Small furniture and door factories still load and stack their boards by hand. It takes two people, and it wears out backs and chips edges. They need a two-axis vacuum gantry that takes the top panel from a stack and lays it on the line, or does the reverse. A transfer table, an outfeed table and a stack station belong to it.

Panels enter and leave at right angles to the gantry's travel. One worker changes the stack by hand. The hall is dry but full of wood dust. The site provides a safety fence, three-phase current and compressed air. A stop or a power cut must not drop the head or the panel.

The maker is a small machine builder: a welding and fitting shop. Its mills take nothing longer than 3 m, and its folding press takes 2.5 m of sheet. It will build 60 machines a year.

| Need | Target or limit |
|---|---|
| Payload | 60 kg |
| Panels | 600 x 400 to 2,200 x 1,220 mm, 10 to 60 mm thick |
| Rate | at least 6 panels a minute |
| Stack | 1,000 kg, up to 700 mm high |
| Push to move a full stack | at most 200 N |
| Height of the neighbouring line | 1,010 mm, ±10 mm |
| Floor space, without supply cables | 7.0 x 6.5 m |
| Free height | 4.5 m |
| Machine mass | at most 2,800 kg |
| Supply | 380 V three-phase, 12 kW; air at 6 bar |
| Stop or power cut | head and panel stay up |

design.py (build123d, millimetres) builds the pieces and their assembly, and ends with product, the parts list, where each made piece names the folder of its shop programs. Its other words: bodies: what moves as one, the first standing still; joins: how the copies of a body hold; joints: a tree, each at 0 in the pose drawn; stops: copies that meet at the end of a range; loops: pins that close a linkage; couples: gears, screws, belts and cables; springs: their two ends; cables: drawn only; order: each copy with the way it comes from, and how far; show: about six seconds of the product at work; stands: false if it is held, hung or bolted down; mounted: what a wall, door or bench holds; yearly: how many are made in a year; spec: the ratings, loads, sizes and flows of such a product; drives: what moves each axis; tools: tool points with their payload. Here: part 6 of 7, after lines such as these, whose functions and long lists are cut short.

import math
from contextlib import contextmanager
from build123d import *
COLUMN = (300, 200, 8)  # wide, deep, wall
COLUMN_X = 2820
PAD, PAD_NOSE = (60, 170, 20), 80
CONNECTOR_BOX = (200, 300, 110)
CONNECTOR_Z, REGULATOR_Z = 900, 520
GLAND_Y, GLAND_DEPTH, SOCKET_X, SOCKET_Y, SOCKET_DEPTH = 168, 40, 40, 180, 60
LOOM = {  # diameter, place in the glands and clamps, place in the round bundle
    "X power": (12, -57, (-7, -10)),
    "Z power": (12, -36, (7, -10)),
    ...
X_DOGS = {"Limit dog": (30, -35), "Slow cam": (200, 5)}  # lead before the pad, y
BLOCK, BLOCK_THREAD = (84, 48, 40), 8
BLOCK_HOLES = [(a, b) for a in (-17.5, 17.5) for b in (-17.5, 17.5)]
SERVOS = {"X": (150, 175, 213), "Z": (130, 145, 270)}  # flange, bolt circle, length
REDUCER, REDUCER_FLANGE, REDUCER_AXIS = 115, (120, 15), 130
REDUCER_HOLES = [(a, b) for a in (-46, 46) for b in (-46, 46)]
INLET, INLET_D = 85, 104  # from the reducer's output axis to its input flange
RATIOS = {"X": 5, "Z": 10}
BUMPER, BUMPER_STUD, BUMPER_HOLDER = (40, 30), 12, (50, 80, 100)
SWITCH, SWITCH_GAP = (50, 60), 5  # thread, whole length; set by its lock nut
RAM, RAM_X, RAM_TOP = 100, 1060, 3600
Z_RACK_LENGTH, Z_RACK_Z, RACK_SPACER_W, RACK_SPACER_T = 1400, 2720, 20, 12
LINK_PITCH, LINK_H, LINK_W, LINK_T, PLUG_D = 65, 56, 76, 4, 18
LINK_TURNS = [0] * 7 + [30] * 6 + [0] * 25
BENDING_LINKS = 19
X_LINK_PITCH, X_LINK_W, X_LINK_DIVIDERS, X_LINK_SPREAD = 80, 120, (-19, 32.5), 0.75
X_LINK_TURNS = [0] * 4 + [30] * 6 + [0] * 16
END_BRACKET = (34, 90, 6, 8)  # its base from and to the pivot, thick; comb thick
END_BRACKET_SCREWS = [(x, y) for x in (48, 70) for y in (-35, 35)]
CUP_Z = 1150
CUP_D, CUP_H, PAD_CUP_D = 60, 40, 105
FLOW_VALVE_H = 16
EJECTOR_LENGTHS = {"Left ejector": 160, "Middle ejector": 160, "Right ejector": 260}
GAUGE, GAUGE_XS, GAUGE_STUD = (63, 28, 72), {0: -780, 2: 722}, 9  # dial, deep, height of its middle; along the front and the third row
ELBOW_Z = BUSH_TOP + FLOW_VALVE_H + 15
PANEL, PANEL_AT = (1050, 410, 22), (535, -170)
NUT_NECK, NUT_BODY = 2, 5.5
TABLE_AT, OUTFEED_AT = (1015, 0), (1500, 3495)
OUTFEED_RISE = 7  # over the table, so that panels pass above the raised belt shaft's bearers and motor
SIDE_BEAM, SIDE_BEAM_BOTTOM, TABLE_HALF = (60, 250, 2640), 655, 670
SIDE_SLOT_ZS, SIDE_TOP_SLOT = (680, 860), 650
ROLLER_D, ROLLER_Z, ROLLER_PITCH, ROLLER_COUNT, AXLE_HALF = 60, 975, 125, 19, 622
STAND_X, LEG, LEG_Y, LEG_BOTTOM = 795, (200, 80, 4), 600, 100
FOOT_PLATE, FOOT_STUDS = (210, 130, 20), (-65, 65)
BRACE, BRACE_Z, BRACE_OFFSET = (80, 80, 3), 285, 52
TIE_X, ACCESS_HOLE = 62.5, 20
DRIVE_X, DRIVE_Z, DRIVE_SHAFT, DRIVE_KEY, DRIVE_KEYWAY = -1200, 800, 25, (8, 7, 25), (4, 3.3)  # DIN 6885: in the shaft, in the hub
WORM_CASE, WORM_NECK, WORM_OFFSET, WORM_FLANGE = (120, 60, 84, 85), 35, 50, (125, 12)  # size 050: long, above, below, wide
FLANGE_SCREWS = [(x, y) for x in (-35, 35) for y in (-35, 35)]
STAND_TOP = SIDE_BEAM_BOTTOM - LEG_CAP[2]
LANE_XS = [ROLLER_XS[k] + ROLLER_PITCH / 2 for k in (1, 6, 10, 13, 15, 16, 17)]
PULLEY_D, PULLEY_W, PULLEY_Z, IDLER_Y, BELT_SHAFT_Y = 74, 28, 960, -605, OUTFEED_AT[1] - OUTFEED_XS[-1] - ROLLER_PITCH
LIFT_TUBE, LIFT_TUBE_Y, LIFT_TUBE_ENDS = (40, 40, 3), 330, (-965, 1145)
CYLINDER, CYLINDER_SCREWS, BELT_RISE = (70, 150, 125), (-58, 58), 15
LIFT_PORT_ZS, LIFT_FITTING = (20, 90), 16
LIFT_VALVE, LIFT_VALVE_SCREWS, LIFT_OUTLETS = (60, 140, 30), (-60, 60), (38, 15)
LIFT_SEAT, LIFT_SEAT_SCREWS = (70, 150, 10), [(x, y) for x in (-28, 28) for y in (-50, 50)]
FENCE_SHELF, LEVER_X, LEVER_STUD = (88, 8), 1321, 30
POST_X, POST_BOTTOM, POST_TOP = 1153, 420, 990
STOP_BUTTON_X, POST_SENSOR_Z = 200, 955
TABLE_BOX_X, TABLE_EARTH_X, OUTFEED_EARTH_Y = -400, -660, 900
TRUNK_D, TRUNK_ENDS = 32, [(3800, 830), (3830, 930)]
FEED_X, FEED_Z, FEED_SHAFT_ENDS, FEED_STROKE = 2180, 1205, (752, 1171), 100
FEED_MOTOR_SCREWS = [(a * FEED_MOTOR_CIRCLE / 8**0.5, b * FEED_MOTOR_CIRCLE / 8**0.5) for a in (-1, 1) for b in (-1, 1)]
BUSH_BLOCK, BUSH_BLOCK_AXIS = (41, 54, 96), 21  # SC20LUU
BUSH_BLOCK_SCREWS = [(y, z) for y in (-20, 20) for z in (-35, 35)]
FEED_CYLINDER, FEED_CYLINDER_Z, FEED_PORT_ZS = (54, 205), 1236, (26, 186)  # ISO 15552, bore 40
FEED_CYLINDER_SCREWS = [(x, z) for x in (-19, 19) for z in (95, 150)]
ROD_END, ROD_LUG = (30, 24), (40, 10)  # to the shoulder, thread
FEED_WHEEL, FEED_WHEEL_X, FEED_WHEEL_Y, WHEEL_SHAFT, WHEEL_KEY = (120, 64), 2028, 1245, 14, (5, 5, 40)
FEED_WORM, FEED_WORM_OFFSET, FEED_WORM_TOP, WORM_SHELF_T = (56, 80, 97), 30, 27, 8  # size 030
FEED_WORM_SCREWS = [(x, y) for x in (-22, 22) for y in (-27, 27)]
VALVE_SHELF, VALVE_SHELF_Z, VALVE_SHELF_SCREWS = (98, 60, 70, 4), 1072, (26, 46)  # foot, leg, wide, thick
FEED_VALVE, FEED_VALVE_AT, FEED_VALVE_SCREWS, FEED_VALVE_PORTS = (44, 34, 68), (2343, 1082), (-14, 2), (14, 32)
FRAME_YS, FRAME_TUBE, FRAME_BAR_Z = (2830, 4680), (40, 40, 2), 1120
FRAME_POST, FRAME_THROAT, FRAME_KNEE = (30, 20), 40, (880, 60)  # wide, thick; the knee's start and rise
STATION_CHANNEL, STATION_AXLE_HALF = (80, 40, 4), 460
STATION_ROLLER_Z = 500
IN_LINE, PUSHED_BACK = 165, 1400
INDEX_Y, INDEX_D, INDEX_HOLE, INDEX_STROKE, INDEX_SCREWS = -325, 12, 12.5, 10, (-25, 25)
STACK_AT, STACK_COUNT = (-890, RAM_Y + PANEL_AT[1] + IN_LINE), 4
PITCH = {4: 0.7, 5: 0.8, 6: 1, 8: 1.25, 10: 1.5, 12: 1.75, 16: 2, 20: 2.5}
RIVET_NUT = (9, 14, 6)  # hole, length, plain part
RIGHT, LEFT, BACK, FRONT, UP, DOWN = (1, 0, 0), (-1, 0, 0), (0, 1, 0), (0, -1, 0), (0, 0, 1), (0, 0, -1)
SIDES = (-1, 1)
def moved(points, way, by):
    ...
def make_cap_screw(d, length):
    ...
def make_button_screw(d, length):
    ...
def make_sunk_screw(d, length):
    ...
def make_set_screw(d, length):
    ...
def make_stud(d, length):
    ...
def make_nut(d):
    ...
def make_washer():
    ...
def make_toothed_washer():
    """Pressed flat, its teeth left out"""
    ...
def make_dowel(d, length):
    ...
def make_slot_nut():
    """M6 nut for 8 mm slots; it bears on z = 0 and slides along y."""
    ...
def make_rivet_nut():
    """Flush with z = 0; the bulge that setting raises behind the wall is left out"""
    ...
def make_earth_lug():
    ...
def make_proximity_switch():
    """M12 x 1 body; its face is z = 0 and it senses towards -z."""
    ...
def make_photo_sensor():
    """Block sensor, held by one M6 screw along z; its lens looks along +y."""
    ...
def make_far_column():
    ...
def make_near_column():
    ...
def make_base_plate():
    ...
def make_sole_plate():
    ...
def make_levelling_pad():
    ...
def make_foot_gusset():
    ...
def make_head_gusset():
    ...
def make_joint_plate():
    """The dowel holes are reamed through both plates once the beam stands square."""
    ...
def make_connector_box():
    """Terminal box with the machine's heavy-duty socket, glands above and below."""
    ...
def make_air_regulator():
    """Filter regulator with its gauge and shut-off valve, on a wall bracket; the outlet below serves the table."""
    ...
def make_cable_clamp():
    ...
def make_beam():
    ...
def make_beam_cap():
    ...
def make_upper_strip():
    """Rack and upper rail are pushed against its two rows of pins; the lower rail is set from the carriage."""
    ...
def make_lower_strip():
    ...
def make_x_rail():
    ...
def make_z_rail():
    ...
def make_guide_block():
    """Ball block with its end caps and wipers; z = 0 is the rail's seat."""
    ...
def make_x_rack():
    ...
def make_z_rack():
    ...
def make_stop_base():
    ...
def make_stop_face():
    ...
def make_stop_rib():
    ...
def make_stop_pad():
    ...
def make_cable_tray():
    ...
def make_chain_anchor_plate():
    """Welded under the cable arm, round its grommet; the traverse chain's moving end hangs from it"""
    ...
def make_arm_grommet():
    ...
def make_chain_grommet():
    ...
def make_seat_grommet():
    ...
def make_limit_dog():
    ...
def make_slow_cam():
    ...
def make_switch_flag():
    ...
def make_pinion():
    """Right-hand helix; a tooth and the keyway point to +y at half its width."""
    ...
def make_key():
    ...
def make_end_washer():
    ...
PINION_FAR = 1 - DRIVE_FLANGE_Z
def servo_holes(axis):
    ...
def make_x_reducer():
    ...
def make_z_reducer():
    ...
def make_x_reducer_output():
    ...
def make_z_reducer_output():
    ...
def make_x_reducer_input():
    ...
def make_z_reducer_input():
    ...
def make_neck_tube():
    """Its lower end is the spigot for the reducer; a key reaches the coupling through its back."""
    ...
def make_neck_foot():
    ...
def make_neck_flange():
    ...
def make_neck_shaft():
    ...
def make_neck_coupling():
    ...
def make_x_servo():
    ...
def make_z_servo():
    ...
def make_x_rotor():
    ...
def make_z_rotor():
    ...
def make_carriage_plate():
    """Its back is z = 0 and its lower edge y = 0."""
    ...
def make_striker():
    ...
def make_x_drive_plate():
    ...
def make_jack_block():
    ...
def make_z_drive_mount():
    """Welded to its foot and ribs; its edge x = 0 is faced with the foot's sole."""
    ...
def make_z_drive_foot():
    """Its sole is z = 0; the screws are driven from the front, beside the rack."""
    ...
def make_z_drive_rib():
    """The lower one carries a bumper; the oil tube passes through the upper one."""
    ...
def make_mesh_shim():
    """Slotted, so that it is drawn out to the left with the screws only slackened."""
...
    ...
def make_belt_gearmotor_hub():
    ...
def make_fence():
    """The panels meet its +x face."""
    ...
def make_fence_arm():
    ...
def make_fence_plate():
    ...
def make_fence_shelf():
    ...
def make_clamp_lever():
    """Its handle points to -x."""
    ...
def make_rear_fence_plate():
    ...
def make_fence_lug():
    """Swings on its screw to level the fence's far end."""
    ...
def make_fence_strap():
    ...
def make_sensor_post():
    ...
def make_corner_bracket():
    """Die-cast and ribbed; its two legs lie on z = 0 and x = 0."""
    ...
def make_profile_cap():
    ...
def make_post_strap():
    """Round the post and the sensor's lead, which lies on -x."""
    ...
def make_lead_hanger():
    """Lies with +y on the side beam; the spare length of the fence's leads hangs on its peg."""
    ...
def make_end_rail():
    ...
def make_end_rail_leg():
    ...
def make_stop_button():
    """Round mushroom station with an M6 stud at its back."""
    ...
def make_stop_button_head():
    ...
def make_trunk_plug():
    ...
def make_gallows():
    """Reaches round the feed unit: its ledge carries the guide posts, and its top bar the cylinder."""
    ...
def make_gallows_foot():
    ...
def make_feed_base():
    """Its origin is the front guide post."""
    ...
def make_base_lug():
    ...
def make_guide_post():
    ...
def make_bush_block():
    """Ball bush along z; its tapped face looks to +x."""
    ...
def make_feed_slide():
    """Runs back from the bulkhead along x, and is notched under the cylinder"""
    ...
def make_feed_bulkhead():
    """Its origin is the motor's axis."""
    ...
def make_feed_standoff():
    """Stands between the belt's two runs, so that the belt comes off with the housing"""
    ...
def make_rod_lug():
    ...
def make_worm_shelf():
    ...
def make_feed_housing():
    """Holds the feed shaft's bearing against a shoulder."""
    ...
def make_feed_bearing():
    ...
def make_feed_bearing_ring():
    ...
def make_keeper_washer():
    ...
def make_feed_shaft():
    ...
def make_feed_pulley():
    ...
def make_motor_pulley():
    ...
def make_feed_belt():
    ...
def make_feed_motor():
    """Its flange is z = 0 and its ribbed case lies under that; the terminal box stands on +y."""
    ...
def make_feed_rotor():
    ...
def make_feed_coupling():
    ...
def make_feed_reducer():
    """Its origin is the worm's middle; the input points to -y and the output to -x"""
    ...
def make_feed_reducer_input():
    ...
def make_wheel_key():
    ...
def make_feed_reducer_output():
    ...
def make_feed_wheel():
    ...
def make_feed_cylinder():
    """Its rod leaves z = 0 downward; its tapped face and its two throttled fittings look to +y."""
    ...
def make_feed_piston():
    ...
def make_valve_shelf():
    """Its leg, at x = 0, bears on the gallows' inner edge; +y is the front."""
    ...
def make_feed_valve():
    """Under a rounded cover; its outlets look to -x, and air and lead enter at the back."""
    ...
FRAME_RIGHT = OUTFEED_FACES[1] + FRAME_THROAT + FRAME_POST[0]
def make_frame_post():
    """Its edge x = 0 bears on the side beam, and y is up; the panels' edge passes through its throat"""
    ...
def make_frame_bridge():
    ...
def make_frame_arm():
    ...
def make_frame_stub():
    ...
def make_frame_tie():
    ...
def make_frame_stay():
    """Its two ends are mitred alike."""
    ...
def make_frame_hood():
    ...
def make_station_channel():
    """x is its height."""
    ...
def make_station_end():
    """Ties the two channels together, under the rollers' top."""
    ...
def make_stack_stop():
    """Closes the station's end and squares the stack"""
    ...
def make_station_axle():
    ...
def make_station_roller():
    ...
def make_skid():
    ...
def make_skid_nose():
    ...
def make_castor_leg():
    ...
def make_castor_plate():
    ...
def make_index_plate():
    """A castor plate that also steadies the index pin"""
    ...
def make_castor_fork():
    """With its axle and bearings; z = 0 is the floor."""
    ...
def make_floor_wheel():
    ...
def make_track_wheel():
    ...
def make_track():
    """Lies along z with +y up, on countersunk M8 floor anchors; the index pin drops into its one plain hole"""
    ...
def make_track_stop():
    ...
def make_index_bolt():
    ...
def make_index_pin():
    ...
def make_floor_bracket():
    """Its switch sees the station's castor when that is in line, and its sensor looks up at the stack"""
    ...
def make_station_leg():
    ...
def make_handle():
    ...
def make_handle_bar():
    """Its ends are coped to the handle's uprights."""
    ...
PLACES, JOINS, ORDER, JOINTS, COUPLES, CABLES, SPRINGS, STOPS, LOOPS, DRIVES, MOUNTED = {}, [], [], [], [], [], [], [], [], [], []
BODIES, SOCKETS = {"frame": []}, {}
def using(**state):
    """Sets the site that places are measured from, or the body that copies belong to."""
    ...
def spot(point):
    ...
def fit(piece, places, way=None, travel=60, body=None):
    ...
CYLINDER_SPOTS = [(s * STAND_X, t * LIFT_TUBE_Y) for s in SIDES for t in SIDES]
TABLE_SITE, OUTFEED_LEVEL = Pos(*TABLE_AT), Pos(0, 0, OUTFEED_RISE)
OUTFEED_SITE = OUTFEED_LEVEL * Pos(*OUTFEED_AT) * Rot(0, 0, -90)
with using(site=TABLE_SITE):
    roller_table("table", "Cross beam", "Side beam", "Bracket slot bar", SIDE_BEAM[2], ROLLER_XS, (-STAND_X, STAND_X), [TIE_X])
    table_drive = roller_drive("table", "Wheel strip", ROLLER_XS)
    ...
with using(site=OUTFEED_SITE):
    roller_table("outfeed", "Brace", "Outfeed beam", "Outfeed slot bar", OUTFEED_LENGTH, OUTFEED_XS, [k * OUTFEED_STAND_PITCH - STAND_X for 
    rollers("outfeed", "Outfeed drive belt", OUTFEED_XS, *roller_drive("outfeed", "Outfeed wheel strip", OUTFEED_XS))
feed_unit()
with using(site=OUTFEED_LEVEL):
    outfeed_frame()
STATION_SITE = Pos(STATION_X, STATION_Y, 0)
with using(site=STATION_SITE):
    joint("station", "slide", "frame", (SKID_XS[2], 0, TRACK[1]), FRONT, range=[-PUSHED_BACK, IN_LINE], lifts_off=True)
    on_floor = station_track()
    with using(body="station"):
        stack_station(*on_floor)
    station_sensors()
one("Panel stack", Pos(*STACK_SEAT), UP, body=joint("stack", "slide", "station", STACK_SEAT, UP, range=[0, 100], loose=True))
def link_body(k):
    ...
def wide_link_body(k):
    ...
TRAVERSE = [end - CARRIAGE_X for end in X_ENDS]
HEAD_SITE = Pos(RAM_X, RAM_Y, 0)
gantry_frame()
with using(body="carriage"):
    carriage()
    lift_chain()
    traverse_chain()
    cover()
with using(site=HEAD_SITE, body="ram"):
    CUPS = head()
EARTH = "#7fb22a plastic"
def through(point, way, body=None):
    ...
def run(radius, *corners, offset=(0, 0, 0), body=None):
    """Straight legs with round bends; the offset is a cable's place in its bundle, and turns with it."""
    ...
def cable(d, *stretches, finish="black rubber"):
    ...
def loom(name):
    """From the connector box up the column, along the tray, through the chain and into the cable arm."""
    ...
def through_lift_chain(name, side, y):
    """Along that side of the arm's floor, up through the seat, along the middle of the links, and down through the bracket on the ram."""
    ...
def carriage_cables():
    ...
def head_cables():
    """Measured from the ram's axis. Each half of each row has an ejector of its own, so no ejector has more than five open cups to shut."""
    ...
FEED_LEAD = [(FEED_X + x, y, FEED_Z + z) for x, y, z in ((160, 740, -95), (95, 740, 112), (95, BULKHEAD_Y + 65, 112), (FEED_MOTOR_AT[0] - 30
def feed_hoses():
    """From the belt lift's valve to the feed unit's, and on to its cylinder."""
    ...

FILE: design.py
def table_cables():
    """Measured from the transfer table's middle; they leave its box and pass under the side beams."""
    box_z, under, inside = sum(SIDE_SLOT_ZS) / 2, STAND_TOP - BRACE[1] - 50, 120
    local = lambda site, *points: [tuple((TABLE_SITE.inverse() * site * Pos(*p)).position) for p in points]
    machine = lambda *points: local(Location(), *points)
    terminal = lambda site: local(site, *[(DRIVE_X + 175, DRIVE_FLANGE_Y - 170, z) for z in (under, DRIVE_Z - WORM_OFFSET - 45)])
    sensor, post = SOCKETS["fence"], SOCKETS["post"]
    button = (STOP_BUTTON_X, -TABLE_HALF - 16, SIDE_SLOT_ZS[1] - 52)
    coil = (TIE_X - 14, 35, STAND_TOP + 1.5 * LIFT_VALVE[2])
    along_end = lambda x, y: [(x, 400, under), (x, 400, 870), (x, y, 870)]
    ends = [
        terminal(TABLE_SITE),
        [(terminal(OUTFEED_SITE)[0][0], 860, under), *terminal(OUTFEED_SITE)],
        [(LANE_XS[-1] + 72, BELT_SHAFT_Y, z) for z in (under, PULLEY_Z - 270)],
        machine((FEED_X + 60, 780, under), (FEED_X + 60, 780, 800), (FEED_LEAD[0][0], 780, 950)),
        [(button[0], 420, under), (*button[:2], under), button],
        [*along_end(1250, -480), (1380, -540, 850), (1480, -560, 900), (1440, -530, 990), (1300, -520, 960), (1230, -520, 790), (*sensor[:2], 790), sensor],
        [(-60, inside, under), (-60, inside, coil[2]), (-60, *coil[1:]), coil],
    ]
    for k, ((d, x, _), corners) in enumerate(zip(LOOM.values(), ends)):
        y, z, drop = TABLE_HALF + GLAND_DEPTH, box_z - x, TABLE_BOX_X + GLAND_Y + 150 - 16 * k
        past_leg = [(drop, min(corners[0][1], 860), under)] * (abs(corners[0][1] - y) > 60)
        cable(d, run(70, (TABLE_BOX_X + GLAND_Y, y, z), (drop, y, z), (drop, y, under), *past_leg, *corners), run(40, *machine(*FEED_LEAD), body="feed head") * (k == 3))
    for x, y in CYLINDER_SPOTS:
        s, t, outlet_z = math.copysign(1, x), math.copysign(1, y), STAND_TOP + LIFT_VALVE[2] / 2
        start, end = TIE_X + s * (LIFT_VALVE[0] / 2 + LIFT_FITTING), x - s * (CYLINDER[0] / 2 + LIFT_FITTING)
        for outlet, z, clear in zip(LIFT_OUTLETS, LIFT_PORT_ZS, (90, 60)):
            turn = end - s * clear
            cable(8, run(40, (start, t * outlet, outlet_z), (turn, t * outlet, outlet_z), (turn, y, STAND_TOP + z), (end, y, STAND_TOP + z)))

    x, y, z = SOCKETS["table earth"]
    stud = (TABLE_BOX_X - CONNECTOR_BOX[1] / 2, y + 25, z - 6)
    cable(5, through((x, y, z), RIGHT), through(stud, RIGHT), finish=EARTH)
    for k, (name, site, out) in enumerate((("outfeed earth", OUTFEED_LEVEL, LEFT), ("gallows earth", Location(), BACK))):
        x, y, z = SOCKETS[name]
        start, down = local(site, (x, y, z), *moved([(x, y, z - 40)], out, 16))
        x, y = TABLE_BOX_X + 20 * k, TABLE_HALF + GLAND_DEPTH + 10 * k
        cable(5, through(start, DOWN), run(40, down, (*down[:2], under - 15), (down[0], y, under - 15), (x, y, under - 15), (x, y, box_z - CONNECTOR_BOX[0] / 2)), finish=EARTH)

    eye, over, before = SOCKETS["outfeed"], FRAME_BAR_Z + 50, FRAME_YS[0] - FRAME_TUBE[0] / 2 - FRAME_POST[1] - 4
    upright = FRAME_RIGHT - FRAME_POST[0] / 2
    up_the_post = [(upright, 1000, under), (upright, before, under), (upright, before, FRAME_BAR_Z), (eye[0] + 110, before, FRAME_BAR_Z)]
    valve = (FEED_VALVE_AT[0], FEED_VALVE_AT[1] + FEED_VALVE[1] / 2 + 8, VALVE_SHELF_Z + VALVE_SHELF[3] + FEED_VALVE_PORTS[1])
    on_floor = lambda x, y, z: local(STATION_SITE, (x, 750, 3), (x, y, 3), (x, y, z))
    stack, switch, strap = SOCKETS["stack"], SOCKETS["in line"], (POST_X - 23, -TABLE_HALF - 20)
    reeds = (STAND_X, LIFT_TUBE_Y - CYLINDER[1] / 2, STAND_TOP + CYLINDER[2] / 2)
    leads = [
        [(-300, TABLE_HALF + 50, under), (-300, inside, under), (strap[0], inside, under), (*strap, under), (*strap, 630), (post[0] - 20, post[1] - 10, 680), (post[0] - 50, post[1] - 10, 790), (*post[:2], post[2] - 40), post],
        [(-360, 1000, under), *local(OUTFEED_LEVEL, *up_the_post, (eye[0] + 50, eye[1], over), (*eye[:2], over), eye)],
        [*on_floor(stack[0] + 80, stack[1], 30)[:-1], *local(STATION_SITE, (stack[0], stack[1], 20), stack)],
        [*on_floor(switch[0] + 70, *switch[1:]), *local(STATION_SITE, switch)],
        [(-320, TABLE_HALF + 60, under), (-320, inside + 20, under), (STAND_X - 60, inside + 20, under), (STAND_X - 60, inside + 20, reeds[2]), (STAND_X, inside + 20, reeds[2]), reeds],
        [(-340, 950, under), *machine((valve[0], 950, under), (valve[0], valve[1] + 90, under), (valve[0], valve[1] + 90, valve[2]), valve)],
    ]
    for k, corners in enumerate(leads):
        x, y, z = TABLE_BOX_X - SOCKET_Y, TABLE_HALF + SOCKET_DEPTH - 13 + 6.5 * k, box_z + SOCKET_X
        cable(6, run(80, (x, y, z), (x - 200, y, z), (x - 200, y, corners[0][2]), *corners))


def trunks():
    """Two trunks and the air line lie on the floor; their plugs go to the control cabinet."""
    plugs = [(x - 30, y, 28) for x, y in TRUNK_ENDS]
    fit("Trunk plug", [Pos(x, y, 0) for x, y in TRUNK_ENDS], UP)
    floor, back = TRUNK_D / 2, COLUMN[1] / 2
    socket = (COLUMN_X + SOCKET_X, back + SOCKET_DEPTH, CONNECTOR_Z - SOCKET_Y)
    loop = through((COLUMN_X + 60, 300, 570), (0, 3, -1)) + through((COLUMN_X + 150, 560, 380), (1, 0, -2)) + through((3140, 590, 50), (1, 2, -1))
    cable(TRUNK_D, through(socket, DOWN), loop, through((3270, 900, floor), (1, 0.3, 0)), through((3520, 800, floor), (3, -1, 0)), through(plugs[0], RIGHT))
    x, y, z = TABLE_AT[0] + TABLE_BOX_X - SOCKET_Y, TABLE_HALF + SOCKET_DEPTH, sum(SIDE_SLOT_ZS) / 2 - SOCKET_X
    on_floor = [(x - 110, y, floor), (700, 850, floor), (2150, 850, floor), (2400, 1030, floor), (3200, 1150, floor), (3530, 940, floor), (3650, plugs[1][1], 28), plugs[1]]
    cable(TRUNK_D, run(100, (x, y, z), (x - 110, y, z), *on_floor))
    x, y, z = SOCKETS["column earth"]
    cable(5, through((COLUMN_X + x, y, z), UP), through((COLUMN_X - 85, y + 20, CONNECTOR_Z - CONNECTOR_BOX[1] / 2), UP), finish=EARTH)
    inlet, outlet = [(COLUMN_X + s * 40, back + 85, REGULATOR_Z) for s in (1, -1)]
    cable(12, run(60, inlet, (COLUMN_X + 100, inlet[1] + 5, REGULATOR_Z), (COLUMN_X + 100, 700, 400)), through((3150, 1000, 150), (2, 1, -0.3)), through((3370, 1070, 6), (2, -1, 0)), through((plugs[1][0] + 30, plugs[1][1] + 35, 10), RIGHT))
    cable(12, run(40, outlet, (COLUMN_X - 90, inlet[1], REGULATOR_Z), (COLUMN_X - 90, inlet[1], REGULATOR_Z + 80)), through((COLUMN_X - SOCKET_X, *socket[1:]), UP))
    valve = (TABLE_AT[0] + TIE_X, LIFT_VALVE[1] / 2 + LIFT_FITTING, STAND_TOP + LIFT_VALVE[2] / 2)
    along_trunk = [(COLUMN_X, 640, 200), (COLUMN_X, 640, 6), (COLUMN_X, 1060, 6), (2400, 1000, 6), (2160, 825, 6), (valve[0] - 100, 825, 6), (valve[0] - 100, 825, 480)]
    to_valve = [(valve[0] - 100, 180, 480), (valve[0] - 100, 180, valve[2]), (valve[0], 180, valve[2]), valve]
    cable(12, run(50, (COLUMN_X, back + 50, REGULATOR_Z - 36), (COLUMN_X, back + 50, 300), *along_trunk, *to_valve))


with using(body="carriage"):
    carriage_cables()
    FEEDS = {name: loom(name) + through_lift_chain(name, side, y) for name, side, y in (("bus", -1, 9), ("air", 1, -6))}
with using(site=HEAD_SITE, body="ram"):
    head_cables()
    x, y, inward, _ = CUPS[0][1]
    CUP_FLOW = {"of": "air", "bar": 0.75, "in": spot((x, y, CUP_Z + 12)), "out": spot((x, y + inward * 15, ELBOW_Z)), "bore": 4}
with using(site=TABLE_SITE):
    table_cables()
feed_hoses()
trunks()




def bow_turns(turns, links):
    """What each pivot adds to its turn when the bow has rolled on by so many links."""
    first = turns.index(30) + links
    return [round(30 * max(0, min(k + 1, first + turns.count(30)) - max(k, first)) - turn, 2) for k, turn in enumerate(turns)]


def chain_pose(body, turns, start, end):
    """The runs stay straight while the bow rolls from start to end; the pivots that stay in it take up what is left."""
    pivots = zip(turns, bow_turns(turns, start), bow_turns(turns, end))
    return {body(k): after for k, (drawn, before, after) in enumerate(pivots) if drawn + min(before, after) < 30}


def link_steps(start, end, step):
    """A move in steps of one chain link each; the bow rolls half as far as the axis moves."""
    low, high = sorted((start, end))
    stations = sorted([start, end, *(k * step for k in range(int(low // step) + 1, math.ceil(high / step)))], reverse=end < start)
    return zip(stations, stations[1:])


def lift_move(start, end, speed=700):
    step, moves = 2 * LINK_PITCH, []
    for a, b in link_steps(start, end, step):
        pose = chain_pose(link_body, LINK_TURNS[:BENDING_LINKS], a / step, b / step)
        moves.append({"move": {"lift": b, **pose}, "seconds": round(abs(b - a) / speed, 2), "steady": True})
    return moves


def traverse_move(start, end, speed=2000, creep=500):
    """The steps on the slow cam creep."""
    slow, step, moves = TRAVERSE[0] + X_DOGS["Slow cam"][0], 2 * X_LINK_PITCH, []
    for a, b in link_steps(start, end, step):
        pose = chain_pose(wide_link_body, X_LINK_TURNS, -a / step, -b / step)
        moves.append({"move": {"traverse": b, **pose}, "seconds": round(abs(b - a) / (creep if min(a, b) < slow else speed), 2), "steady": True})
    return moves


CLEAR_OF_TABLE, OVER_STACK = 130, STACK_AT[0] - RAM_X - PANEL_AT[0]
ON_STACK = STATION_ROLLER_Z + ROLLER_D / 2 + (STACK_COUNT + 1) * PANEL[2] - CUP_Z + 1
ON_ROLLERS = ROLLER_Z + ROLLER_D / 2 + PANEL[2] - CUP_Z + 1
ON_PANEL = FEED_Z - FEED_WORM_OFFSET - FEED_WHEEL[0] / 2 - OUTFEED_RISE - ROLLER_Z - ROLLER_D / 2 - PANEL[2]
SHOW = [
    {"move": {"station": IN_LINE}, "seconds": 0.5},
    {"move": {"index pin": INDEX_STROKE}, "seconds": 0.1},
    {"move": {"belt lift": BELT_RISE, "feed head": ON_PANEL}, "seconds": 0.3},
    {"move": {"cross belts": 360, "outfeed rollers": -390, "feed wheel": -240}, "seconds": 0.7, "steady": True},
    {"move": {"belt lift": 0, "feed head": 0}, "seconds": 0.3},
    {"move": {"table rollers": -360}, "seconds": 0.5, "steady": True},
    *lift_move(0, ON_ROLLERS, 250),
    *lift_move(ON_ROLLERS, CLEAR_OF_TABLE),
    *traverse_move(0, OVER_STACK),
    *lift_move(CLEAR_OF_TABLE, ON_STACK),
]


# What each piece is made of, or what is bought. Cut edges that aren't tumbled are broken 0.3 by hand before the coat.

WHITE, GREY, DARK, BLUE, ZINC, ALUMINIUM = "#f1efe8 paint", "#9a9e9c paint", "#2b2c2e paint", "#1437b0 paint", "zinc steel", "aluminium"
LIGHT_GREY, TAN = "#d2d3cb paint", "#cdb27c paint"
STEEL, SHEET, PROFILE = "mild steel S235", "steel DC01", "aluminium 6063-T6"
PIECES = {}


def made(material, finish, *names):
    PIECES.update({name: {"folder": name.lower().replace(" ", "_"), "material": material, "finish": finish} for name in names})


def bought(name, what, finish, grams, material="steel", **more):
    PIECES[name] = {"bought": what, "finish": finish, "material": material, "grams": grams, **more}


def threads(d, points, way, depth, male=False, pitch=None):
    return [{"male": male, "d": d, "pitch": pitch or PITCH[d], "from": list(p), "to": list(q)} for p, q in zip(points, moved(points, way, depth))]


made(STEEL, WHITE, "Near column", "Far column", "Base plate", "Levelling pad", "Foot gusset", "Head gusset", "Joint plate", "Beam", "Beam cap", "Lower strip")
made(STEEL, "#45433c steel", "Upper strip")  # left bare and greased
made(STEEL, WHITE, "Chain anchor plate", "Cable arm", "Chain seat", "Arm cap", "Arm riser", "Sensor shelf", "Foot plate", "Foot cheek", "Ram gusset", "Sensor hanger")
made(STEEL, WHITE, "Leg", "Leg cap", "Leg sole", "Brace", "Cross beam", "Tie beam", "Fence plate", "Station channel", "Stack stop", "Skid", "Station leg", "Handle", "Handle bar")
made(STEEL, WHITE, "Motor plate", "Motor spacer", "Fence shelf", "Rear fence plate", "Gallows", "Gallows foot")
made(STEEL, WHITE, "Wedge lid", "Station end", "Castor leg", "Castor plate", "Index plate")
made(STEEL, "#b9bcbe paint", "Neck tube", "Neck foot", "Neck flange")
made(STEEL, LIGHT_GREY, "Frame post", "Frame bridge", "Frame arm", "Frame stub", "Frame tie", "Frame stay")
made(SHEET, LIGHT_GREY, "Frame hood")
made(STEEL, BLUE, "Fence lug", "Feed slide", "Feed bulkhead", "Feed standoff", "Rod lug", "Worm shelf", "Feed housing")
made(STEEL, TAN, "Fence strap", "Feed base", "Base lug", "Valve shelf")
made("hardened shaft steel", "steel", "Guide post")
made(STEEL, GREY, "Track", "Track stop")
made(STEEL, GREY, "Leg foot", "Foot boss", "Lift seat", "Lift cross tube", "Lift tube", "Lane rail", "Lane leg", "Shaft bearer", "Ramp bearer")
made(STEEL, DARK, "Sole plate", "End rail", "End rail leg", "Lead hanger")
made(STEEL, BLUE, "Idler cheek")

made(STEEL, ZINC, "Stop base", "Stop face", "Stop rib", "Switch flag", "Carriage plate", "Striker", "X drive plate", "Jack block", "Z drive mount", "Bumper holder")
made(STEEL, ZINC, "Z drive foot", "Z drive rib", "Limit dog", "Slow cam", "Floor bracket")
made(STEEL, ZINC, "Sensor bracket", "Rack spacer", "Ram cap", "Ram dog", "Chain bracket")
made(STEEL, "steel", "Rail slot bar", "Rack slot bar", "Bracket slot bar", "Outfeed slot bar")
made(STEEL, "blackened steel", "Cam strip")
made(SHEET, WHITE, "Cable tray", "Cover wrap", "Cover top", "Cover bottom")
made("stainless steel 304", "stainless steel", "Mesh shim", "Cheek shim")
made("steel C45", "steel", "Belt shaft")
made("steel C45", "blackened steel", "End washer", "Feed shaft", "Neck shaft")
made("free-cutting steel 11SMnPb30", "nickel", "Cup stem")
made("stainless steel 304", "stainless steel", "Stem spring")
made(PROFILE, ALUMINIUM, "Ram", "Spine", "Cross bar", "Cup bar", "Short extension", "Long extension", "Side beam", "Fence", "Fence arm", "Sensor post")
made(PROFILE, ALUMINIUM, "Outfeed beam", "Wheel strip", "Outfeed wheel strip")
made("aluminium 6061-T6", ALUMINIUM, "Cup holder", "Clamp block", "Clamp cap", "Belt pulley", "Drive pulley", "Motor pulley")
made("aluminium 6061-T6", "#1a48b8 aluminium", "Feed pulley")
made("PA6-GF30", "#1437b0 plastic", "Roller bracket")
made("rubber", "#d1a23a rubber", "Stop pad")

PIECES["Levelling pad"]["threads"] = threads(20, [(0, 0, 0)], UP, PAD[2])
PIECES["Leg foot"]["threads"] = threads(20, [(x, 0, 0) for x in FOOT_STUDS], UP, FOOT_PLATE[2])

bought("X rail", "linear rail HGR25 x 3540", "#4a4636 steel", 11400)
bought("Z rail", "linear rail HGR25 x 1920", "steel", 6200)
bought("Guide block", "linear ball block HGH25CA with double wipers", "steel", 510, threads=threads(6, [(a, b, BLOCK[2]) for a, b in BLOCK_HOLES], DOWN, BLOCK_THREAD))
bought("X rack", "ground helical rack, module 2, 24 x 24 x 3540", "blackened steel", 14200)
bought("Z rack", f"ground helical rack, module 2, 24 x 24 x {Z_RACK_LENGTH}", "blackened steel", 4 * Z_RACK_LENGTH)
bought("Pinion", "helical pinion to the rack, module 2, 30 teeth, bore 32 with keyway, case-hardened 58 HRC, flanks ground to quality 6", "steel", 470)
bought("Key", "parallel key DIN 6885 B 10 x 8 x 25", "steel", 16)
bought("Drive key", "parallel key DIN 6885 A 8 x 7 x 25", "steel", 10)
bought("Wheel key", "parallel key DIN 6885 A 5 x 5 x 40", "steel", 8)
for axis, case, power, stator in (("X", 8500, "3 kW 380 V 9.5 N m", 10500), ("Z", 8500, "4 kW 380 V 12.7 N m, 24 V holding brake of 16 N m", 11500)):
    ratio, neck = RATIOS[axis], INLET
    gearbox, motor = f"right-angle planetary reducer 115, {ratio}:1, with input clamp collar", f"AC servo motor {SERVOS[axis][0]}, {power}, 3000 rpm, multi-turn absolute encoder, IP65"
    flanges = threads(8, [(x, y, 0) for x, y in REDUCER_HOLES], UP, REDUCER_FLANGE[1]) + threads(8, [(x, neck, REDUCER_AXIS + z) for x, z in servo_holes("Z")], FRONT, REDUCER_FLANGE[1])
    bought(f"{axis} reducer", gearbox, ALUMINIUM, case, ALUMINIUM, threads=flanges)
    bought(f"{axis} reducer output", gearbox, "steel", 1900, threads=threads(10, [(0, 0, PINION_FAR + 0.5)], UP, 22))
    bought(f"{axis} reducer input", gearbox, "steel", round(180 + 2.5 * neck))
    bought(f"{axis} servo", motor, "#1b1c1e paint", stator, ALUMINIUM)
    bought(f"{axis} rotor", motor, "steel", 3200)
for name, finish, grams in (("Chain link", "#303236 plastic", 85), ("Fixed anchor", "#303236 plastic", 70), ("Moving anchor", "#303236 plastic", 70), ("Pivot plug", "#f4d21c plastic", 3)):
    bought(name, "energy chain 45 x 60, pitch 65, R95, with end brackets", finish, grams, "PA6-GF30")
bought("Wide link", "energy chain 45 x 100, pitch 80, with dividers and strain-relief end brackets", "#303236 plastic", 140, "PA6-GF30")
bought("Wide link plug", PIECES["Wide link"]["bought"], "#f4d21c plastic", 3, "PA6-GF30")
for name, s in zip(("Tray bracket", "Arm bracket"), SIDES):
    tapped = threads(6, [(-LINK_H / 2, y, s * x) for x, y in END_BRACKET_SCREWS], RIGHT, END_BRACKET[2])
    bought(name, PIECES["Wide link"]["bought"], "#303236 plastic", 190, "PA6-GF30", threads=tapped)
for name, size, grams in (("Arm grommet", "70 x 3", 8), ("Chain grommet", "36 x 7", 5), ("Seat grommet", "36 x 10", 6)):
    bought(name, f"cable grommet {size}", "black rubber", grams, "rubber")
bought("Bumper", "polyurethane buffer 40 x 30 with M10 stud, 50 J", "black rubber", 70, "TPU", threads=threads(10, [(0, 0, 0)], DOWN, BUMPER_STUD, True))
bought("Proximity switch", "inductive proximity switch M12, 8 mm range, 24 V PNP", "nickel", 30, "brass", threads=threads(12, [(0, 0, 0)], UP, SWITCH[0], True, 1))
bought("Sensor box", "M12 sensor distributor, six ways, 24 V 2 A", "black plastic", 260, "PBT-GF30")
bought("Photo sensor", "diffuse photoelectric sensor 24 V PNP", "black plastic", 25, "PBT-GF30")
bought("Lubricator", "automatic lubricator 125 ml, 24 V 5 W, with distributor", "#c8b060 plastic", 700, "PA6")
bought("Connector box", "terminal box IP65 with heavy-duty socket, 400 V 35 A", GREY, 4500)
bought("Trunk plug", "heavy-duty plug 400 V 35 A for the control cabinet", GREY, 600, ALUMINIUM)
bought("Air regulator", "filter regulator G1/2, 6 bar, with shut-off and dump valve and two outlets", GREY, 900, ALUMINIUM)
bought("Cable clamp", "seven-way cable clamp", "black plastic", 120, "PA6")
bought("Valve box", "valve terminal with bus node, six bistable zone valves 24 V 1 W", "#1b1c1e plastic", 600, "PA6-GF30")
bought("Zone valves", PIECES["Valve box"]["bought"], ALUMINIUM, 1000, ALUMINIUM)
for (name, long), finish in zip(EJECTOR_LENGTHS.items(), (ALUMINIUM, "#8f9298 paint", "#a8895a paint")):
    bought(name, f"multi-stage vacuum ejector {long} long, 5 bar, draws 200 l/min, with check valve, 24 V blow-off valve and vacuum switch", finish, 2.6 * long, ALUMINIUM)
bought("Vacuum gauge", "vacuum gauge 63 on an M6 stalk with cock, push-in 4 mm", "#3a3f38 plastic", 110, "PA6")
bought("Gauge cock", PIECES["Vacuum gauge"]["bought"], "brass", 220, "brass", threads=threads(6, [(0, 0, 0)], DOWN, GAUGE_STUD, True))
bought("Head regulator", "air pressure regulator G3/8 with gauge", GREY, 450, ALUMINIUM)
bought("Panel switch", "diffuse photoelectric switch M12, 100 mm range, 24 V PNP", "brass", 30, "brass", threads=PIECES["Proximity switch"]["threads"])
bought("Suction block", "oblong foam suction pad 140 x 60 with filter, M8", "black rubber", 210, "rubber NBR", threads=threads(8, [(0, 0, CUP_H)], UP, 8, True))
bought("Air filter", "bowl air filter G3/8", "#1b1c1e plastic", 250, "PA6")
bought("Stem bush", "flanged sintered bronze bush 12 x 16 x 22", "bronze", 15, "sintered bronze")
bought("Suction cup", "flat suction cup 60 NBR, M8", "black rubber", 45, "rubber NBR", threads=threads(8, [(0, 0, CUP_H)], UP, 8, True))
bought("Suction pad", "foam-lipped suction pad 105 NBR, M8", "black rubber", 190, "rubber NBR", threads=threads(8, [(0, 0, CUP_H)], UP, 8, True))
bought("Flow valve", "vacuum flow check valve M8, shuts at 25 l/min", "nickel", 16, "brass", threads=threads(8, [(0, 0, 0)], DOWN, 8, True) + threads(8, [(0, 0, FLOW_VALVE_H)], DOWN, STEM_THREAD))
bought("Hose elbow", "push-in swivel elbow M8 for 8 mm hose", "nickel", 18, "brass", threads=threads(8, [(0, 0, 0)], DOWN, 8, True))
bought("Panel", "faced chipboard panel 1050 x 410 x 22", "#dcdcd2 plastic", 6200, "MDF", prop=True)
bought("Panel stack", "stack of four faced chipboard panels", "#c9b190 plastic", 24800, "MDF", prop=True)
for shell, axle, what, half, finish, grams in (("Roller", "Roller axle", "PVC-sleeved conveyor roller 60 x 1232", AXLE_HALF, "#5b6060 plastic", 3400), ("Station roller", "Station axle", "gravity conveyor roller 60 x 908", STATION_AXLE_HALF, ZINC, 2100)):
    bought(shell, what, finish, grams)
    bought(axle, what, ZINC, round(1.8 * half), threads=[t for s in SIDES for t in threads(6, [(0, 0, s * half)], (0, 0, -s), 13)])
bought("Rail sleeve", "steel spacer 12 x 6.4 x 26", ZINC, 16)
bought("Drive belt", "rubber-covered polyamide tangential belt 25 x 3 x 4950", "#3f6b4a rubber", 430, "rubber NBR")  # spliced in place
bought("Outfeed drive belt", "rubber-covered polyamide tangential belt 25 x 3 x 7950", "#3f6b4a rubber", 690, "rubber NBR")
bought("Feed belt", "elastic polyurethane flat belt 16 x 3 x 630", "black rubber", 38, "TPU")  # stretched 4%
bought("Feed coupling", "clamp coupling 42 x 40, bores 20 and 9", ALUMINIUM, 130, ALUMINIUM)
bought("Neck coupling", "clamp coupling 50 x 66, bores 22, 60 N m", ALUMINIUM, 290, ALUMINIUM)
bought("Feed wheel", "polyurethane drive wheel 120 x 64, keyed clamp hub 14", "#1437b0 plastic", 1100, ALUMINIUM)
bought("Clamp lever", "adjustable clamp lever M8 x 30", "black plastic", 120, "zinc", threads=threads(8, [(0, 0, 0)], DOWN, LEVER_STUD, True))
bought("Keeper washer", "large washer ISO 7093 10.5 x 30 x 2.5", ZINC, 12)
bought("Bush block", "linear ball bush block SC20LUU", ALUMINIUM, 520, ALUMINIUM, threads=threads(6, [(BUSH_BLOCK_AXIS, y, z) for y, z in BUSH_BLOCK_SCREWS], LEFT, 12))
bought("Feed valve", "5/2 solenoid valve G1/8, 24 V 3 W, with a regulator in one outlet", BLUE, 200, ALUMINIUM, threads=threads(6, [(x, 0, 0) for x in FEED_VALVE_SCREWS], UP, 10))
bought("Feed reducer", "worm reducer size 030, 7.5:1, with input shaft 9 and plug-in output shaft 14", BLUE, 950, ALUMINIUM, threads=threads(6, [(x, y, FEED_WORM_TOP) for x, y in FEED_WORM_SCREWS], DOWN, 14))
bought("Feed reducer input", PIECES["Feed reducer"]["bought"], "steel", 120)
bought("Feed reducer output", PIECES["Feed reducer"]["bought"], "steel", 470)
bought("Cross belt", "elastic polyurethane flat belt 25 x 3 x 2830", "#e3cf9a rubber", 250, "TPU")  # stretched 4%, butt-welded in place
for fixed, moving, what, finish, grams, tapped in (
    ("Pressure wheel hub", "Pressure wheel", "crowned flat belt pressure wheel 74 x 28 with ball bearing", "#303236 plastic", (70, 130), []),
    ("Feed bearing", "Feed bearing ring", "insert ball bearing 20 x 47, cylindrical, with clamp collar", "steel", (55, 120), []),
    ("Flange bearing", "Flange bearing ring", "flange bearing UCFL204 with clamp collar", BLUE, (330, 150), []),
    ("Roller gearmotor", "Roller gearmotor shaft", "worm geared motor size 050, 0.75 kW 380 V, 10:1, with output flange and keyed shaft 25", BLUE, (13000, 1000), threads(8, [(x, y, 0) for x, y in FLANGE_SCREWS], DOWN, WORM_FLANGE[1])),
    ("Belt gearmotor", "Belt gearmotor hub", "worm geared motor 0.25 kW 380 V, 15:1, hollow shaft 20 with clamp collar", BLUE, (6500, 340), []),
    ("Idler hub", "Idler", "crowned flat belt idler 74 x 28 with ball bearing", "#1437b0 plastic", (70, 130), []),
    ("Feed motor", "Feed rotor", "three-phase motor IEC 63 B14, 0.18 kW 380 V, 1400 rpm", LIGHT_GREY, (3200, 1300), threads(6, [(x, y, 0) for x, y in FEED_MOTOR_SCREWS], DOWN, 12)),
    ("Feed cylinder", "Feed piston", "double-acting air cylinder, bore 40, stroke 100, side-tapped, with throttles", BLUE, (900, 400), threads(6, [(x, FEED_CYLINDER[0] / 2, z) for x, z in FEED_CYLINDER_SCREWS], FRONT, 12)),
    ("Lift cylinder", "Lift piston", "guided double-acting air cylinder, bore 50, stroke 15, with throttles and reed switches 24 V", ALUMINIUM, (2300, 1100), threads(10, [(0, y, 0) for y in CYLINDER_SCREWS], UP, 15)),
    ("Track castor", "Track wheel", "rigid castor with double-flanged steel wheel 76 and ball bearings, 500 kg", ZINC, (650, 1300), []),
    ("Floor castor", "Floor wheel", "rigid castor with polyamide wheel 100 and ball bearings, 500 kg", "#e4e4e0 plastic", (650, 360), []),
    ("Index bolt", "Index pin", "flanged spring index bolt with rest notch, pin 12 x 260, stroke 10", ZINC, (200, 380), []),
    ("Stop button", "Stop button head", "emergency stop station, two break contacts, 24 V", "#f4d21c plastic", (160, 15), threads(6, [(0, 0, 0)], DOWN, 8, True)),
):
    bought(fixed, what, finish, grams[0], threads=tapped)
    bought(moving, what, finish, grams[1])
bought("Lift valve", "5/2 solenoid valve G1/4, 24 V 3 W, on a sub-base with eight outlets", ALUMINIUM, 750, ALUMINIUM)
PIECES["Lift piston"]["threads"] = threads(6, [(x, y, CYLINDER[2] + 10) for x, y in LIFT_SEAT_SCREWS], DOWN, 9)
PIECES["Feed piston"].update(finish="steel", threads=threads(12, [(0, 0, -ROD_END[0])], DOWN, ROD_END[1], True, 1.25))
PIECES["Stop button head"]["finish"] = "#c0281e plastic"
bought("Corner bracket", "corner bracket 36 x 36 x 28 for 8 mm slots", ALUMINIUM, 25, ALUMINIUM)
bought("Profile cap", "push-in end cap 40 x 40", "black plastic", 6, "PA6")
bought("Skid nose", "domed push-in plug for tube 60 x 30", "#f1efe8 plastic", 25, "PA6")
bought("Post strap", "hook-and-loop cable strap 25 x 250", "black plastic", 5, "fabric")
bought("Earth lug", "ring terminal M6 for 6 mm2 earth wire", "nickel", 5, "copper")
for name, what in (("Slot nut M6", "T-slot nut M6 for 8 mm slots"), ("Earth nut M6", "toothed earthing T-slot nut M6 for 8 mm slots")):
    bought(name, what, ZINC, 7, threads=threads(6, [(0, 0, NUT_NECK)], DOWN, NUT_NECK + NUT_BODY))
bought("Toothed washer M6", "toothed washer DIN 6797 A 6.4", ZINC, 0.4)
bought("Washer M6", "heavy washer DIN 7349 6.4 x 17 x 3", ZINC, 5)
bought("Rivet nut M6", "blind rivet nut M6 x 14 with small head", ZINC, 4, threads=threads(6, [(0, 0, -RIVET_NUT[2])], DOWN, RIVET_NUT[1] - RIVET_NUT[2]))

STANDARDS = {"Cap screw": "ISO4762", "Bright screw": "ISO4762", "Button screw": "ISO7380", "Sunk screw": "ISO10642", "Set screw": "ISO4026"}
STANDARDS.update({"Hex screw": "ISO4017", "Stud": "ROD", "Nut": "ISO4032", "Lock nut": "ISO4035", "Dowel": "ISO2338"})
for name in PLACES:
    kind, _, size = name.rpartition(" ")
    if kind in STANDARDS and name not in PIECES:
        PIECES[name] = {"bought": f"{STANDARDS[kind]} {size}", **({"finish": ZINC} if kind in ("Bright screw", "Dowel") else {})}


def copies(name, piece):
    return [at * piece for at in PLACES[name]]


if __name__ == "__main__":
    assembly = Compound(children=[
        *copies("Leg foot", make_leg_foot()),  # Leg foot
        *copies("Foot boss", make_foot_boss()),  # Foot boss
        *copies("Leg", make_leg()),  # Leg
        *copies("Cross beam", make_cross_beam()),  # Cross beam
        *copies("Brace", make_brace()),  # Brace
        *copies("Leg sole", make_leg_sole()),  # Leg sole
        *copies("Leg cap", make_leg_cap()),  # Leg cap
        *copies("Side beam", make_side_beam()),  # Side beam
        *copies("Bracket slot bar", make_bracket_slot_bar()),  # Bracket slot bar
        *copies("Tie beam", make_tie_beam()),  # Tie beam
        *copies("Motor plate", make_motor_plate()),  # Motor plate
        *copies("Motor spacer", make_motor_spacer()),  # Motor spacer
        *copies("Roller gearmotor", make_roller_gearmotor()),  # Roller gearmotor
        *copies("Roller gearmotor shaft", make_roller_gearmotor_shaft()),  # Roller gearmotor shaft
        *copies("Drive key", make_drive_key()),  # Drive key
        *copies("Drive pulley", make_drive_pulley()),  # Drive pulley
        *copies("Wheel strip", make_wheel_strip()),  # Wheel strip
        *copies("Pressure wheel", make_idler()),  # Pressure wheel
        *copies("Pressure wheel hub", make_idler_hub()),  # Pressure wheel hub
        *copies("Lift cylinder", make_lift_cylinder()),  # Lift cylinder
        *copies("Lift piston", make_lift_piston()),  # Lift piston
        *copies("Lift valve", make_lift_valve()),  # Lift valve
        *copies("Lift cross tube", make_lift_cross_tube()),  # Lift cross tube
        *copies("Lift tube", make_lift_tube()),  # Lift tube
        *copies("Lift seat", make_lift_seat()),  # Lift seat
        *copies("Lane rail", make_lane_rail()),  # Lane rail
        *copies("Lane leg", make_lane_leg()),  # Lane leg
        *copies("Ramp bearer", make_ramp_bearer()),  # Ramp bearer
        *copies("Shaft bearer", make_shaft_bearer()),  # Shaft bearer
        *copies("Rail sleeve", make_rail_sleeve()),  # Rail sleeve
        *copies("Idler cheek", make_idler_cheek()),  # Idler cheek
        *copies("Idler hub", make_idler_hub()),  # Idler hub
        *copies("Idler", make_idler()),  # Idler
        *copies("Roller bracket", make_roller_bracket()),  # Roller bracket
        *copies("Roller", make_roller()),  # Roller
        *copies("Roller axle", make_roller_axle()),  # Roller axle
        *copies("Drive belt", make_drive_belt()),  # Drive belt
        *copies("Belt shaft", make_belt_shaft()),  # Belt shaft
        *copies("Belt pulley", make_belt_pulley()),  # Belt pulley
        *copies("Flange bearing", make_flange_bearing()),  # Flange bearing
        *copies("Flange bearing ring", make_flange_bearing_ring()),  # Flange bearing ring
        *copies("Belt gearmotor", make_belt_gearmotor()),  # Belt gearmotor
        *copies("Belt gearmotor hub", make_belt_gearmotor_hub()),  # Belt gearmotor hub
        *copies("Cross belt", make_cross_belt()),  # Cross belt
        *copies("Photo sensor", make_photo_sensor()),  # Photo sensor
        *copies("Fence plate", make_fence_plate()),  # Fence plate
        *copies("Fence shelf", make_fence_shelf()),  # Fence shelf
        *copies("Rear fence plate", make_rear_fence_plate()),  # Rear fence plate
        *copies("Fence lug", make_fence_lug()),  # Fence lug
        *copies("Fence", make_fence()),  # Fence
        *copies("Fence arm", make_fence_arm()),  # Fence arm
        *copies("Fence strap", make_fence_strap()),  # Fence strap
        *copies("Clamp lever", make_clamp_lever()),  # Clamp lever
        *copies("Lead hanger", make_lead_hanger()),  # Lead hanger
        *copies("End rail", make_end_rail()),  # End rail
        *copies("End rail leg", make_end_rail_leg()),  # End rail leg
        *copies("Sensor post", make_sensor_post()),  # Sensor post
        *copies("Corner bracket", make_corner_bracket()),  # Corner bracket
        *copies("Profile cap", make_profile_cap()),  # Profile cap
        *copies("Post strap", make_post_strap()),  # Post strap
        *copies("Stop button", make_stop_button()),  # Stop button
        *copies("Stop button head", make_stop_button_head()),  # Stop button head
        *copies("Earth lug", make_earth_lug()),  # Earth lug
        *copies("Connector box", make_connector_box()),  # Connector box
        *copies("Outfeed beam", make_outfeed_beam()),  # Outfeed beam
        *copies("Outfeed slot bar", make_outfeed_slot_bar()),  # Outfeed slot bar
        *copies("Outfeed wheel strip", make_outfeed_wheel_strip()),  # Outfeed wheel strip
        *copies("Outfeed drive belt", make_outfeed_drive_belt()),  # Outfeed drive belt
        *copies("Gallows", make_gallows()),  # Gallows
        *copies("Gallows foot", make_gallows_foot()),  # Gallows foot
        *copies("Feed slide", make_feed_slide()),  # Feed slide
        *copies("Feed bulkhead", make_feed_bulkhead()),  # Feed bulkhead
        *copies("Rod lug", make_rod_lug()),  # Rod lug
        *copies("Worm shelf", make_worm_shelf()),  # Worm shelf
        *copies("Feed standoff", make_feed_standoff()),  # Feed standoff
        *copies("Bush block", make_bush_block()),  # Bush block
        *copies("Feed reducer", make_feed_reducer()),  # Feed reducer
        *copies("Feed reducer input", make_feed_reducer_input()),  # Feed reducer input
        *copies("Feed reducer output", make_feed_reducer_output()),  # Feed reducer output
        *copies("Wheel key", make_wheel_key()),  # Wheel key
        *copies("Feed wheel", make_feed_wheel()),  # Feed wheel
        *copies("Feed motor", make_feed_motor()),  # Feed motor
        *copies("Feed rotor", make_feed_rotor()),  # Feed rotor
        *copies("Motor pulley", make_motor_pulley()),  # Motor pulley
        *copies("Feed coupling", make_feed_coupling()),  # Feed coupling
        *copies("Feed shaft", make_feed_shaft()),  # Feed shaft
        *copies("Feed pulley", make_feed_pulley()),  # Feed pulley
        *copies("Feed housing", make_feed_housing()),  # Feed housing
        *copies("Feed bearing", make_feed_bearing()),  # Feed bearing
        *copies("Feed bearing ring", make_feed_bearing_ring()),  # Feed bearing ring
        *copies("Keeper washer", make_keeper_washer()),  # Keeper washer
        *copies("Feed belt", make_feed_belt()),  # Feed belt
        *copies("Feed cylinder", make_feed_cylinder()),  # Feed cylinder
        *copies("Feed piston", make_feed_piston()),  # Feed piston
        *copies("Feed base", make_feed_base()),  # Feed base
        *copies("Base lug", make_base_lug()),  # Base lug
        *copies("Guide post", make_guide_post()),  # Guide post
        *copies("Valve shelf", make_valve_shelf()),  # Valve shelf
        *copies("Feed valve", make_feed_valve()),  # Feed valve
        *copies("Frame hood", make_frame_hood()),  # Frame hood
        *copies("Frame tie", make_frame_tie()),  # Frame tie
        *copies("Frame stub", make_frame_stub()),  # Frame stub
        *copies("Frame arm", make_frame_arm()),  # Frame arm
        *copies("Frame bridge", make_frame_bridge()),  # Frame bridge
        *copies("Frame post", make_frame_post()),  # Frame post
        *copies("Frame stay", make_frame_stay()),  # Frame stay
        *copies("Track", make_track()),  # Track
        *copies("Track stop", make_track_stop()),  # Track stop
        *copies("Station channel", make_station_channel()),  # Station channel
        *copies("Station leg", make_station_leg()),  # Station leg
        *copies("Skid", make_skid()),  # Skid
        *copies("Stack stop", make_stack_stop()),  # Stack stop
        *copies("Station end", make_station_end()),  # Station end
        *copies("Handle", make_handle()),  # Handle
        *copies("Handle bar", make_handle_bar()),  # Handle bar
        *copies("Castor leg", make_castor_leg()),  # Castor leg
        *copies("Index plate", make_index_plate()),  # Index plate
        *copies("Track castor", make_castor_fork()),  # Track castor
        *copies("Track wheel", make_track_wheel()),  # Track wheel
        *copies("Castor plate", make_castor_plate()),  # Castor plate
        *copies("Floor castor", make_castor_fork()),  # Floor castor
        *copies("Floor wheel", make_floor_wheel()),  # Floor wheel
        *copies("Skid nose", make_skid_nose()),  # Skid nose
        *copies("Index bolt", make_index_bolt()),  # Index bolt
        *copies("Index pin", make_index_pin()),  # Index pin
        *copies("Station axle", make_station_axle()),  # Station axle
        *copies("Station roller", make_station_roller()),  # Station roller
        *copies("Floor bracket", make_floor_bracket()),  # Floor bracket
        *copies("Proximity switch", make_proximity_switch()),  # Proximity switch
        *copies("Panel stack", make_panel_stack()),  # Panel stack
        *copies("Levelling pad", make_levelling_pad()),  # Levelling pad
        *copies("Base plate", make_base_plate()),  # Base plate
        *copies("Far column", make_far_column()),  # Far column
        *copies("Foot gusset", make_foot_gusset()),  # Foot gusset
        *copies("Joint plate", make_joint_plate()),  # Joint plate
        *copies("Head gusset", make_head_gusset()),  # Head gusset
        *copies("Sole plate", make_sole_plate()),  # Sole plate
        *copies("Near column", make_near_column()),  # Near column
        *copies("Air regulator", make_air_regulator()),  # Air regulator
        *copies("Cable clamp", make_cable_clamp()),  # Cable clamp
        *copies("Beam", make_beam()),  # Beam
        *copies("Beam cap", make_beam_cap()),  # Beam cap
        *copies("Upper strip", make_upper_strip()),  # Upper strip
        *copies("Lower strip", make_lower_strip()),  # Lower strip
        *copies("X rail", make_x_rail()),  # X rail
        *copies("X rack", make_x_rack()),  # X rack
        *copies("Cable tray", make_cable_tray()),  # Cable tray
        *copies("Limit dog", make_limit_dog()),  # Limit dog
        *copies("Slow cam", make_slow_cam()),  # Slow cam
        *copies("Carriage plate", make_carriage_plate()),  # Carriage plate
        *copies("Guide block", make_guide_block()),  # Guide block
        *copies("Striker", make_striker()),  # Striker
        *copies("Lubricator", make_lubricator()),  # Lubricator
        *copies("Sensor bracket", make_sensor_bracket()),  # Sensor bracket
        *copies("Mesh shim", make_mesh_shim()),  # Mesh shim
        *copies("Z reducer", make_z_reducer()),  # Z reducer
        *copies("Z reducer output", make_z_reducer_output()),  # Z reducer output
        *copies("Z reducer input", make_z_reducer_input()),  # Z reducer input

        *copies("Z drive mount", make_z_drive_mount()),  # Z drive mount
        *copies("Z drive foot", make_z_drive_foot()),  # Z drive foot
        *copies("Z drive rib", make_z_drive_rib()),  # Z drive rib
        *copies("Key", make_key()),  # Key
        *copies("Pinion", make_pinion()),  # Pinion
        *copies("End washer", make_end_washer()),  # End washer
        *copies("Z servo", make_z_servo()),  # Z servo
        *copies("Z rotor", make_z_rotor()),  # Z rotor
        *copies("Bumper", make_bumper()),  # Bumper
        *copies("Bumper holder", make_bumper_holder()),  # Bumper holder
        *copies("Ram", make_ram()),  # Ram
        *copies("Rail slot bar", make_rail_slot_bar()),  # Rail slot bar
        *copies("Rack slot bar", make_rack_slot_bar()),  # Rack slot bar
        *copies("Z rail", make_z_rail()),  # Z rail
        *copies("Rack spacer", make_rack_spacer()),  # Rack spacer
        *copies("Z rack", make_z_rack()),  # Z rack
        *copies("Ram cap", make_ram_cap()),  # Ram cap
        *copies("Ram dog", make_ram_dog()),  # Ram dog
        *copies("Cam strip", make_cam_strip()),  # Cam strip
        *copies("Switch flag", make_switch_flag()),  # Switch flag
        *copies("Foot plate", make_foot_plate()),  # Foot plate
        *copies("Foot cheek", make_foot_cheek()),  # Foot cheek
        *copies("Ram gusset", make_ram_gusset()),  # Ram gusset
        *copies("Wedge lid", make_wedge_lid()),  # Wedge lid
        *copies("Cheek shim", make_cheek_shim()),  # Cheek shim
        *copies("Chain bracket", make_chain_bracket()),  # Chain bracket
        *copies("Valve box", make_valve_box()),  # Valve box
        *copies("Zone valves", make_zone_valves()),  # Zone valves
        *copies("Cable arm", make_cable_arm()),  # Cable arm
        *copies("Chain seat", make_chain_seat()),  # Chain seat
        *copies("Arm riser", make_arm_riser()),  # Arm riser
        *copies("Chain anchor plate", make_chain_anchor_plate()),  # Chain anchor plate
        *copies("Arm cap", make_arm_cap()),  # Arm cap
        *copies("Sensor shelf", make_sensor_shelf()),  # Sensor shelf
        *copies("Arm grommet", make_arm_grommet()),  # Arm grommet
        *copies("Sensor box", make_sensor_box()),  # Sensor box
        *copies("Stop base", make_stop_base()),  # Stop base
        *copies("Stop face", make_stop_face()),  # Stop face
        *copies("Stop rib", make_stop_rib()),  # Stop rib
        *copies("Stop pad", make_stop_pad()),  # Stop pad
        *copies("X reducer", make_x_reducer()),  # X reducer
        *copies("X reducer output", make_x_reducer_output()),  # X reducer output
        *copies("X reducer input", make_x_reducer_input()),  # X reducer input
        *copies("X drive plate", make_x_drive_plate()),  # X drive plate
        *copies("Neck shaft", make_neck_shaft()),  # Neck shaft
        *copies("Neck coupling", make_neck_coupling()),  # Neck coupling
        *copies("Neck tube", make_neck_tube()),  # Neck tube
        *copies("Neck foot", make_neck_foot()),  # Neck foot
        *copies("Neck flange", make_neck_flange()),  # Neck flange
        *copies("X servo", make_x_servo()),  # X servo
        *copies("X rotor", make_x_rotor()),  # X rotor
        *copies("Jack block", make_jack_block()),  # Jack block
        *copies("Fixed anchor", make_fixed_anchor()),  # Fixed anchor
        *copies("Chain link", make_chain_link()),  # Chain link
        *copies("Moving anchor", make_moving_anchor()),  # Moving anchor
        *copies("Pivot plug", make_pivot_plug()),  # Pivot plug
        *copies("Seat grommet", make_seat_grommet()),  # Seat grommet
        *copies("Chain grommet", make_chain_grommet()),  # Chain grommet
        *copies("Tray bracket", make_tray_bracket()),  # Tray bracket
        *copies("Wide link", make_wide_link()),  # Wide link
        *copies("Arm bracket", make_arm_bracket()),  # Arm bracket
        *copies("Wide link plug", make_pivot_plug()),  # Wide link plug
        *copies("Cover wrap", make_cover_wrap()),  # Cover wrap
        *copies("Cover top", make_cover_top()),  # Cover top
        *copies("Cover bottom", make_cover_bottom()),  # Cover bottom
        *copies("Spine", make_spine()),  # Spine
        *copies("Cross bar", make_cross_bar()),  # Cross bar
        *copies("Cup bar", make_cup_bar()),  # Cup bar
        *copies("Short extension", make_short_extension()),  # Short extension
        *copies("Clamp block", make_clamp_block()),  # Clamp block
        *copies("Clamp cap", make_clamp_cap()),  # Clamp cap
        *copies("Long extension", make_long_extension()),  # Long extension
        *copies("Cup holder", make_cup_holder()),  # Cup holder
        *copies("Stem bush", make_stem_bush()),  # Stem bush
        *copies("Stem spring", make_stem_spring()),  # Stem spring
        *copies("Cup stem", make_cup_stem()),  # Cup stem
        *copies("Flow valve", make_flow_valve()),  # Flow valve
        *copies("Hose elbow", make_hose_elbow()),  # Hose elbow
        *copies("Suction pad", make_suction_pad()),  # Suction pad
        *copies("Suction cup", make_suction_cup()),  # Suction cup
        *copies("Gauge cock", make_gauge_cock()),  # Gauge cock
        *copies("Vacuum gauge", make_vacuum_gauge()),  # Vacuum gauge
        *copies("Sensor hanger", make_sensor_hanger()),  # Sensor hanger
        *copies("Panel switch", make_proximity_switch()),  # Panel switch
        *copies("Suction block", make_suction_block()),  # Suction block
        *copies("Left ejector", make_ejector("Left ejector")),  # Left ejector
        *copies("Middle ejector", make_ejector("Middle ejector")),  # Middle ejector
        *copies("Right ejector", make_ejector("Right ejector")),  # Right ejector
        *copies("Air filter", make_air_filter()),  # Air filter
        *copies("Head regulator", make_head_regulator()),  # Head regulator
        *copies("Panel", make_panel()),  # Panel
        *copies("Trunk plug", make_trunk_plug()),  # Trunk plug
        *copies("Stud M20x120", make_stud(20, 120)),  # Stud M20x120
        *copies("Nut M20", make_nut(20)),  # Nut M20
        *copies("Earth nut M6", make_slot_nut()),  # Earth nut M6
        *copies("Slot nut M6", make_slot_nut()),  # Slot nut M6
        *copies("Toothed washer M6", make_toothed_washer()),  # Toothed washer M6
        *copies("Cap screw M6x20", make_cap_screw(6, 20)),  # Cap screw M6x20
        *copies("Sunk screw M8x20", make_sunk_screw(8, 20)),  # Sunk screw M8x20
        *copies("Set screw M8x20", make_set_screw(8, 20)),  # Set screw M8x20
        *copies("Washer M6", make_washer()),  # Washer M6
        *copies("Cap screw M6x60", make_cap_screw(6, 60)),  # Cap screw M6x60
        *copies("Sunk screw M8x50", make_sunk_screw(8, 50)),  # Sunk screw M8x50
        *copies("Nut M8", make_nut(8)),  # Nut M8
        *copies("Sunk screw M6x16", make_sunk_screw(6, 16)),  # Sunk screw M6x16
        *copies("Cap screw M10x16", make_cap_screw(10, 16)),  # Cap screw M10x16
        *copies("Rivet nut M6", make_rivet_nut()),  # Rivet nut M6
        *copies("Cap screw M6x16", make_cap_screw(6, 16)),  # Cap screw M6x16
        *copies("Button screw M6x45", make_button_screw(6, 45)),  # Button screw M6x45
        *copies("Button screw M8x45", make_button_screw(8, 45)),  # Button screw M8x45
        *copies("Nut M6", make_nut(6)),  # Nut M6
        *copies("Bright screw M6x25", make_cap_screw(6, 25)),  # Bright screw M6x25
        *copies("Bright screw M6x12", make_cap_screw(6, 12)),  # Bright screw M6x12
        *copies("Cap screw M10x20", make_cap_screw(10, 20)),  # Cap screw M10x20
        *copies("Bright screw M8x30", make_cap_screw(8, 30)),  # Bright screw M8x30
        *copies("Sunk screw M6x70", make_sunk_screw(6, 70)),  # Sunk screw M6x70
        *copies("Cap screw M6x70", make_cap_screw(6, 70)),  # Cap screw M6x70
        *copies("Dowel 12x120", make_dowel(12, 120)),  # Dowel 12x120
        *copies("Bright screw M6x40", make_cap_screw(6, 40)),  # Bright screw M6x40
        *copies("Cap screw M6x12", make_cap_screw(6, 12)),  # Cap screw M6x12
        *copies("Button screw M6x10", make_button_screw(6, 10)),  # Button screw M6x10
        *copies("Button screw M6x12", make_button_screw(6, 12)),  # Button screw M6x12
        *copies("Button screw M6x20", make_button_screw(6, 20)),  # Button screw M6x20
        *copies("Set screw M6x10", make_set_screw(6, 10)),  # Set screw M6x10
        *copies("Bright screw M10x20", make_cap_screw(10, 20)),  # Bright screw M10x20
        *copies("Bright screw M8x35", make_cap_screw(8, 35)),  # Bright screw M8x35
        *copies("Lock nut M12x1.25", make_nut(12)),  # Lock nut M12x1.25
        *copies("Sunk screw M8x35", make_sunk_screw(8, 35)),  # Sunk screw M8x35
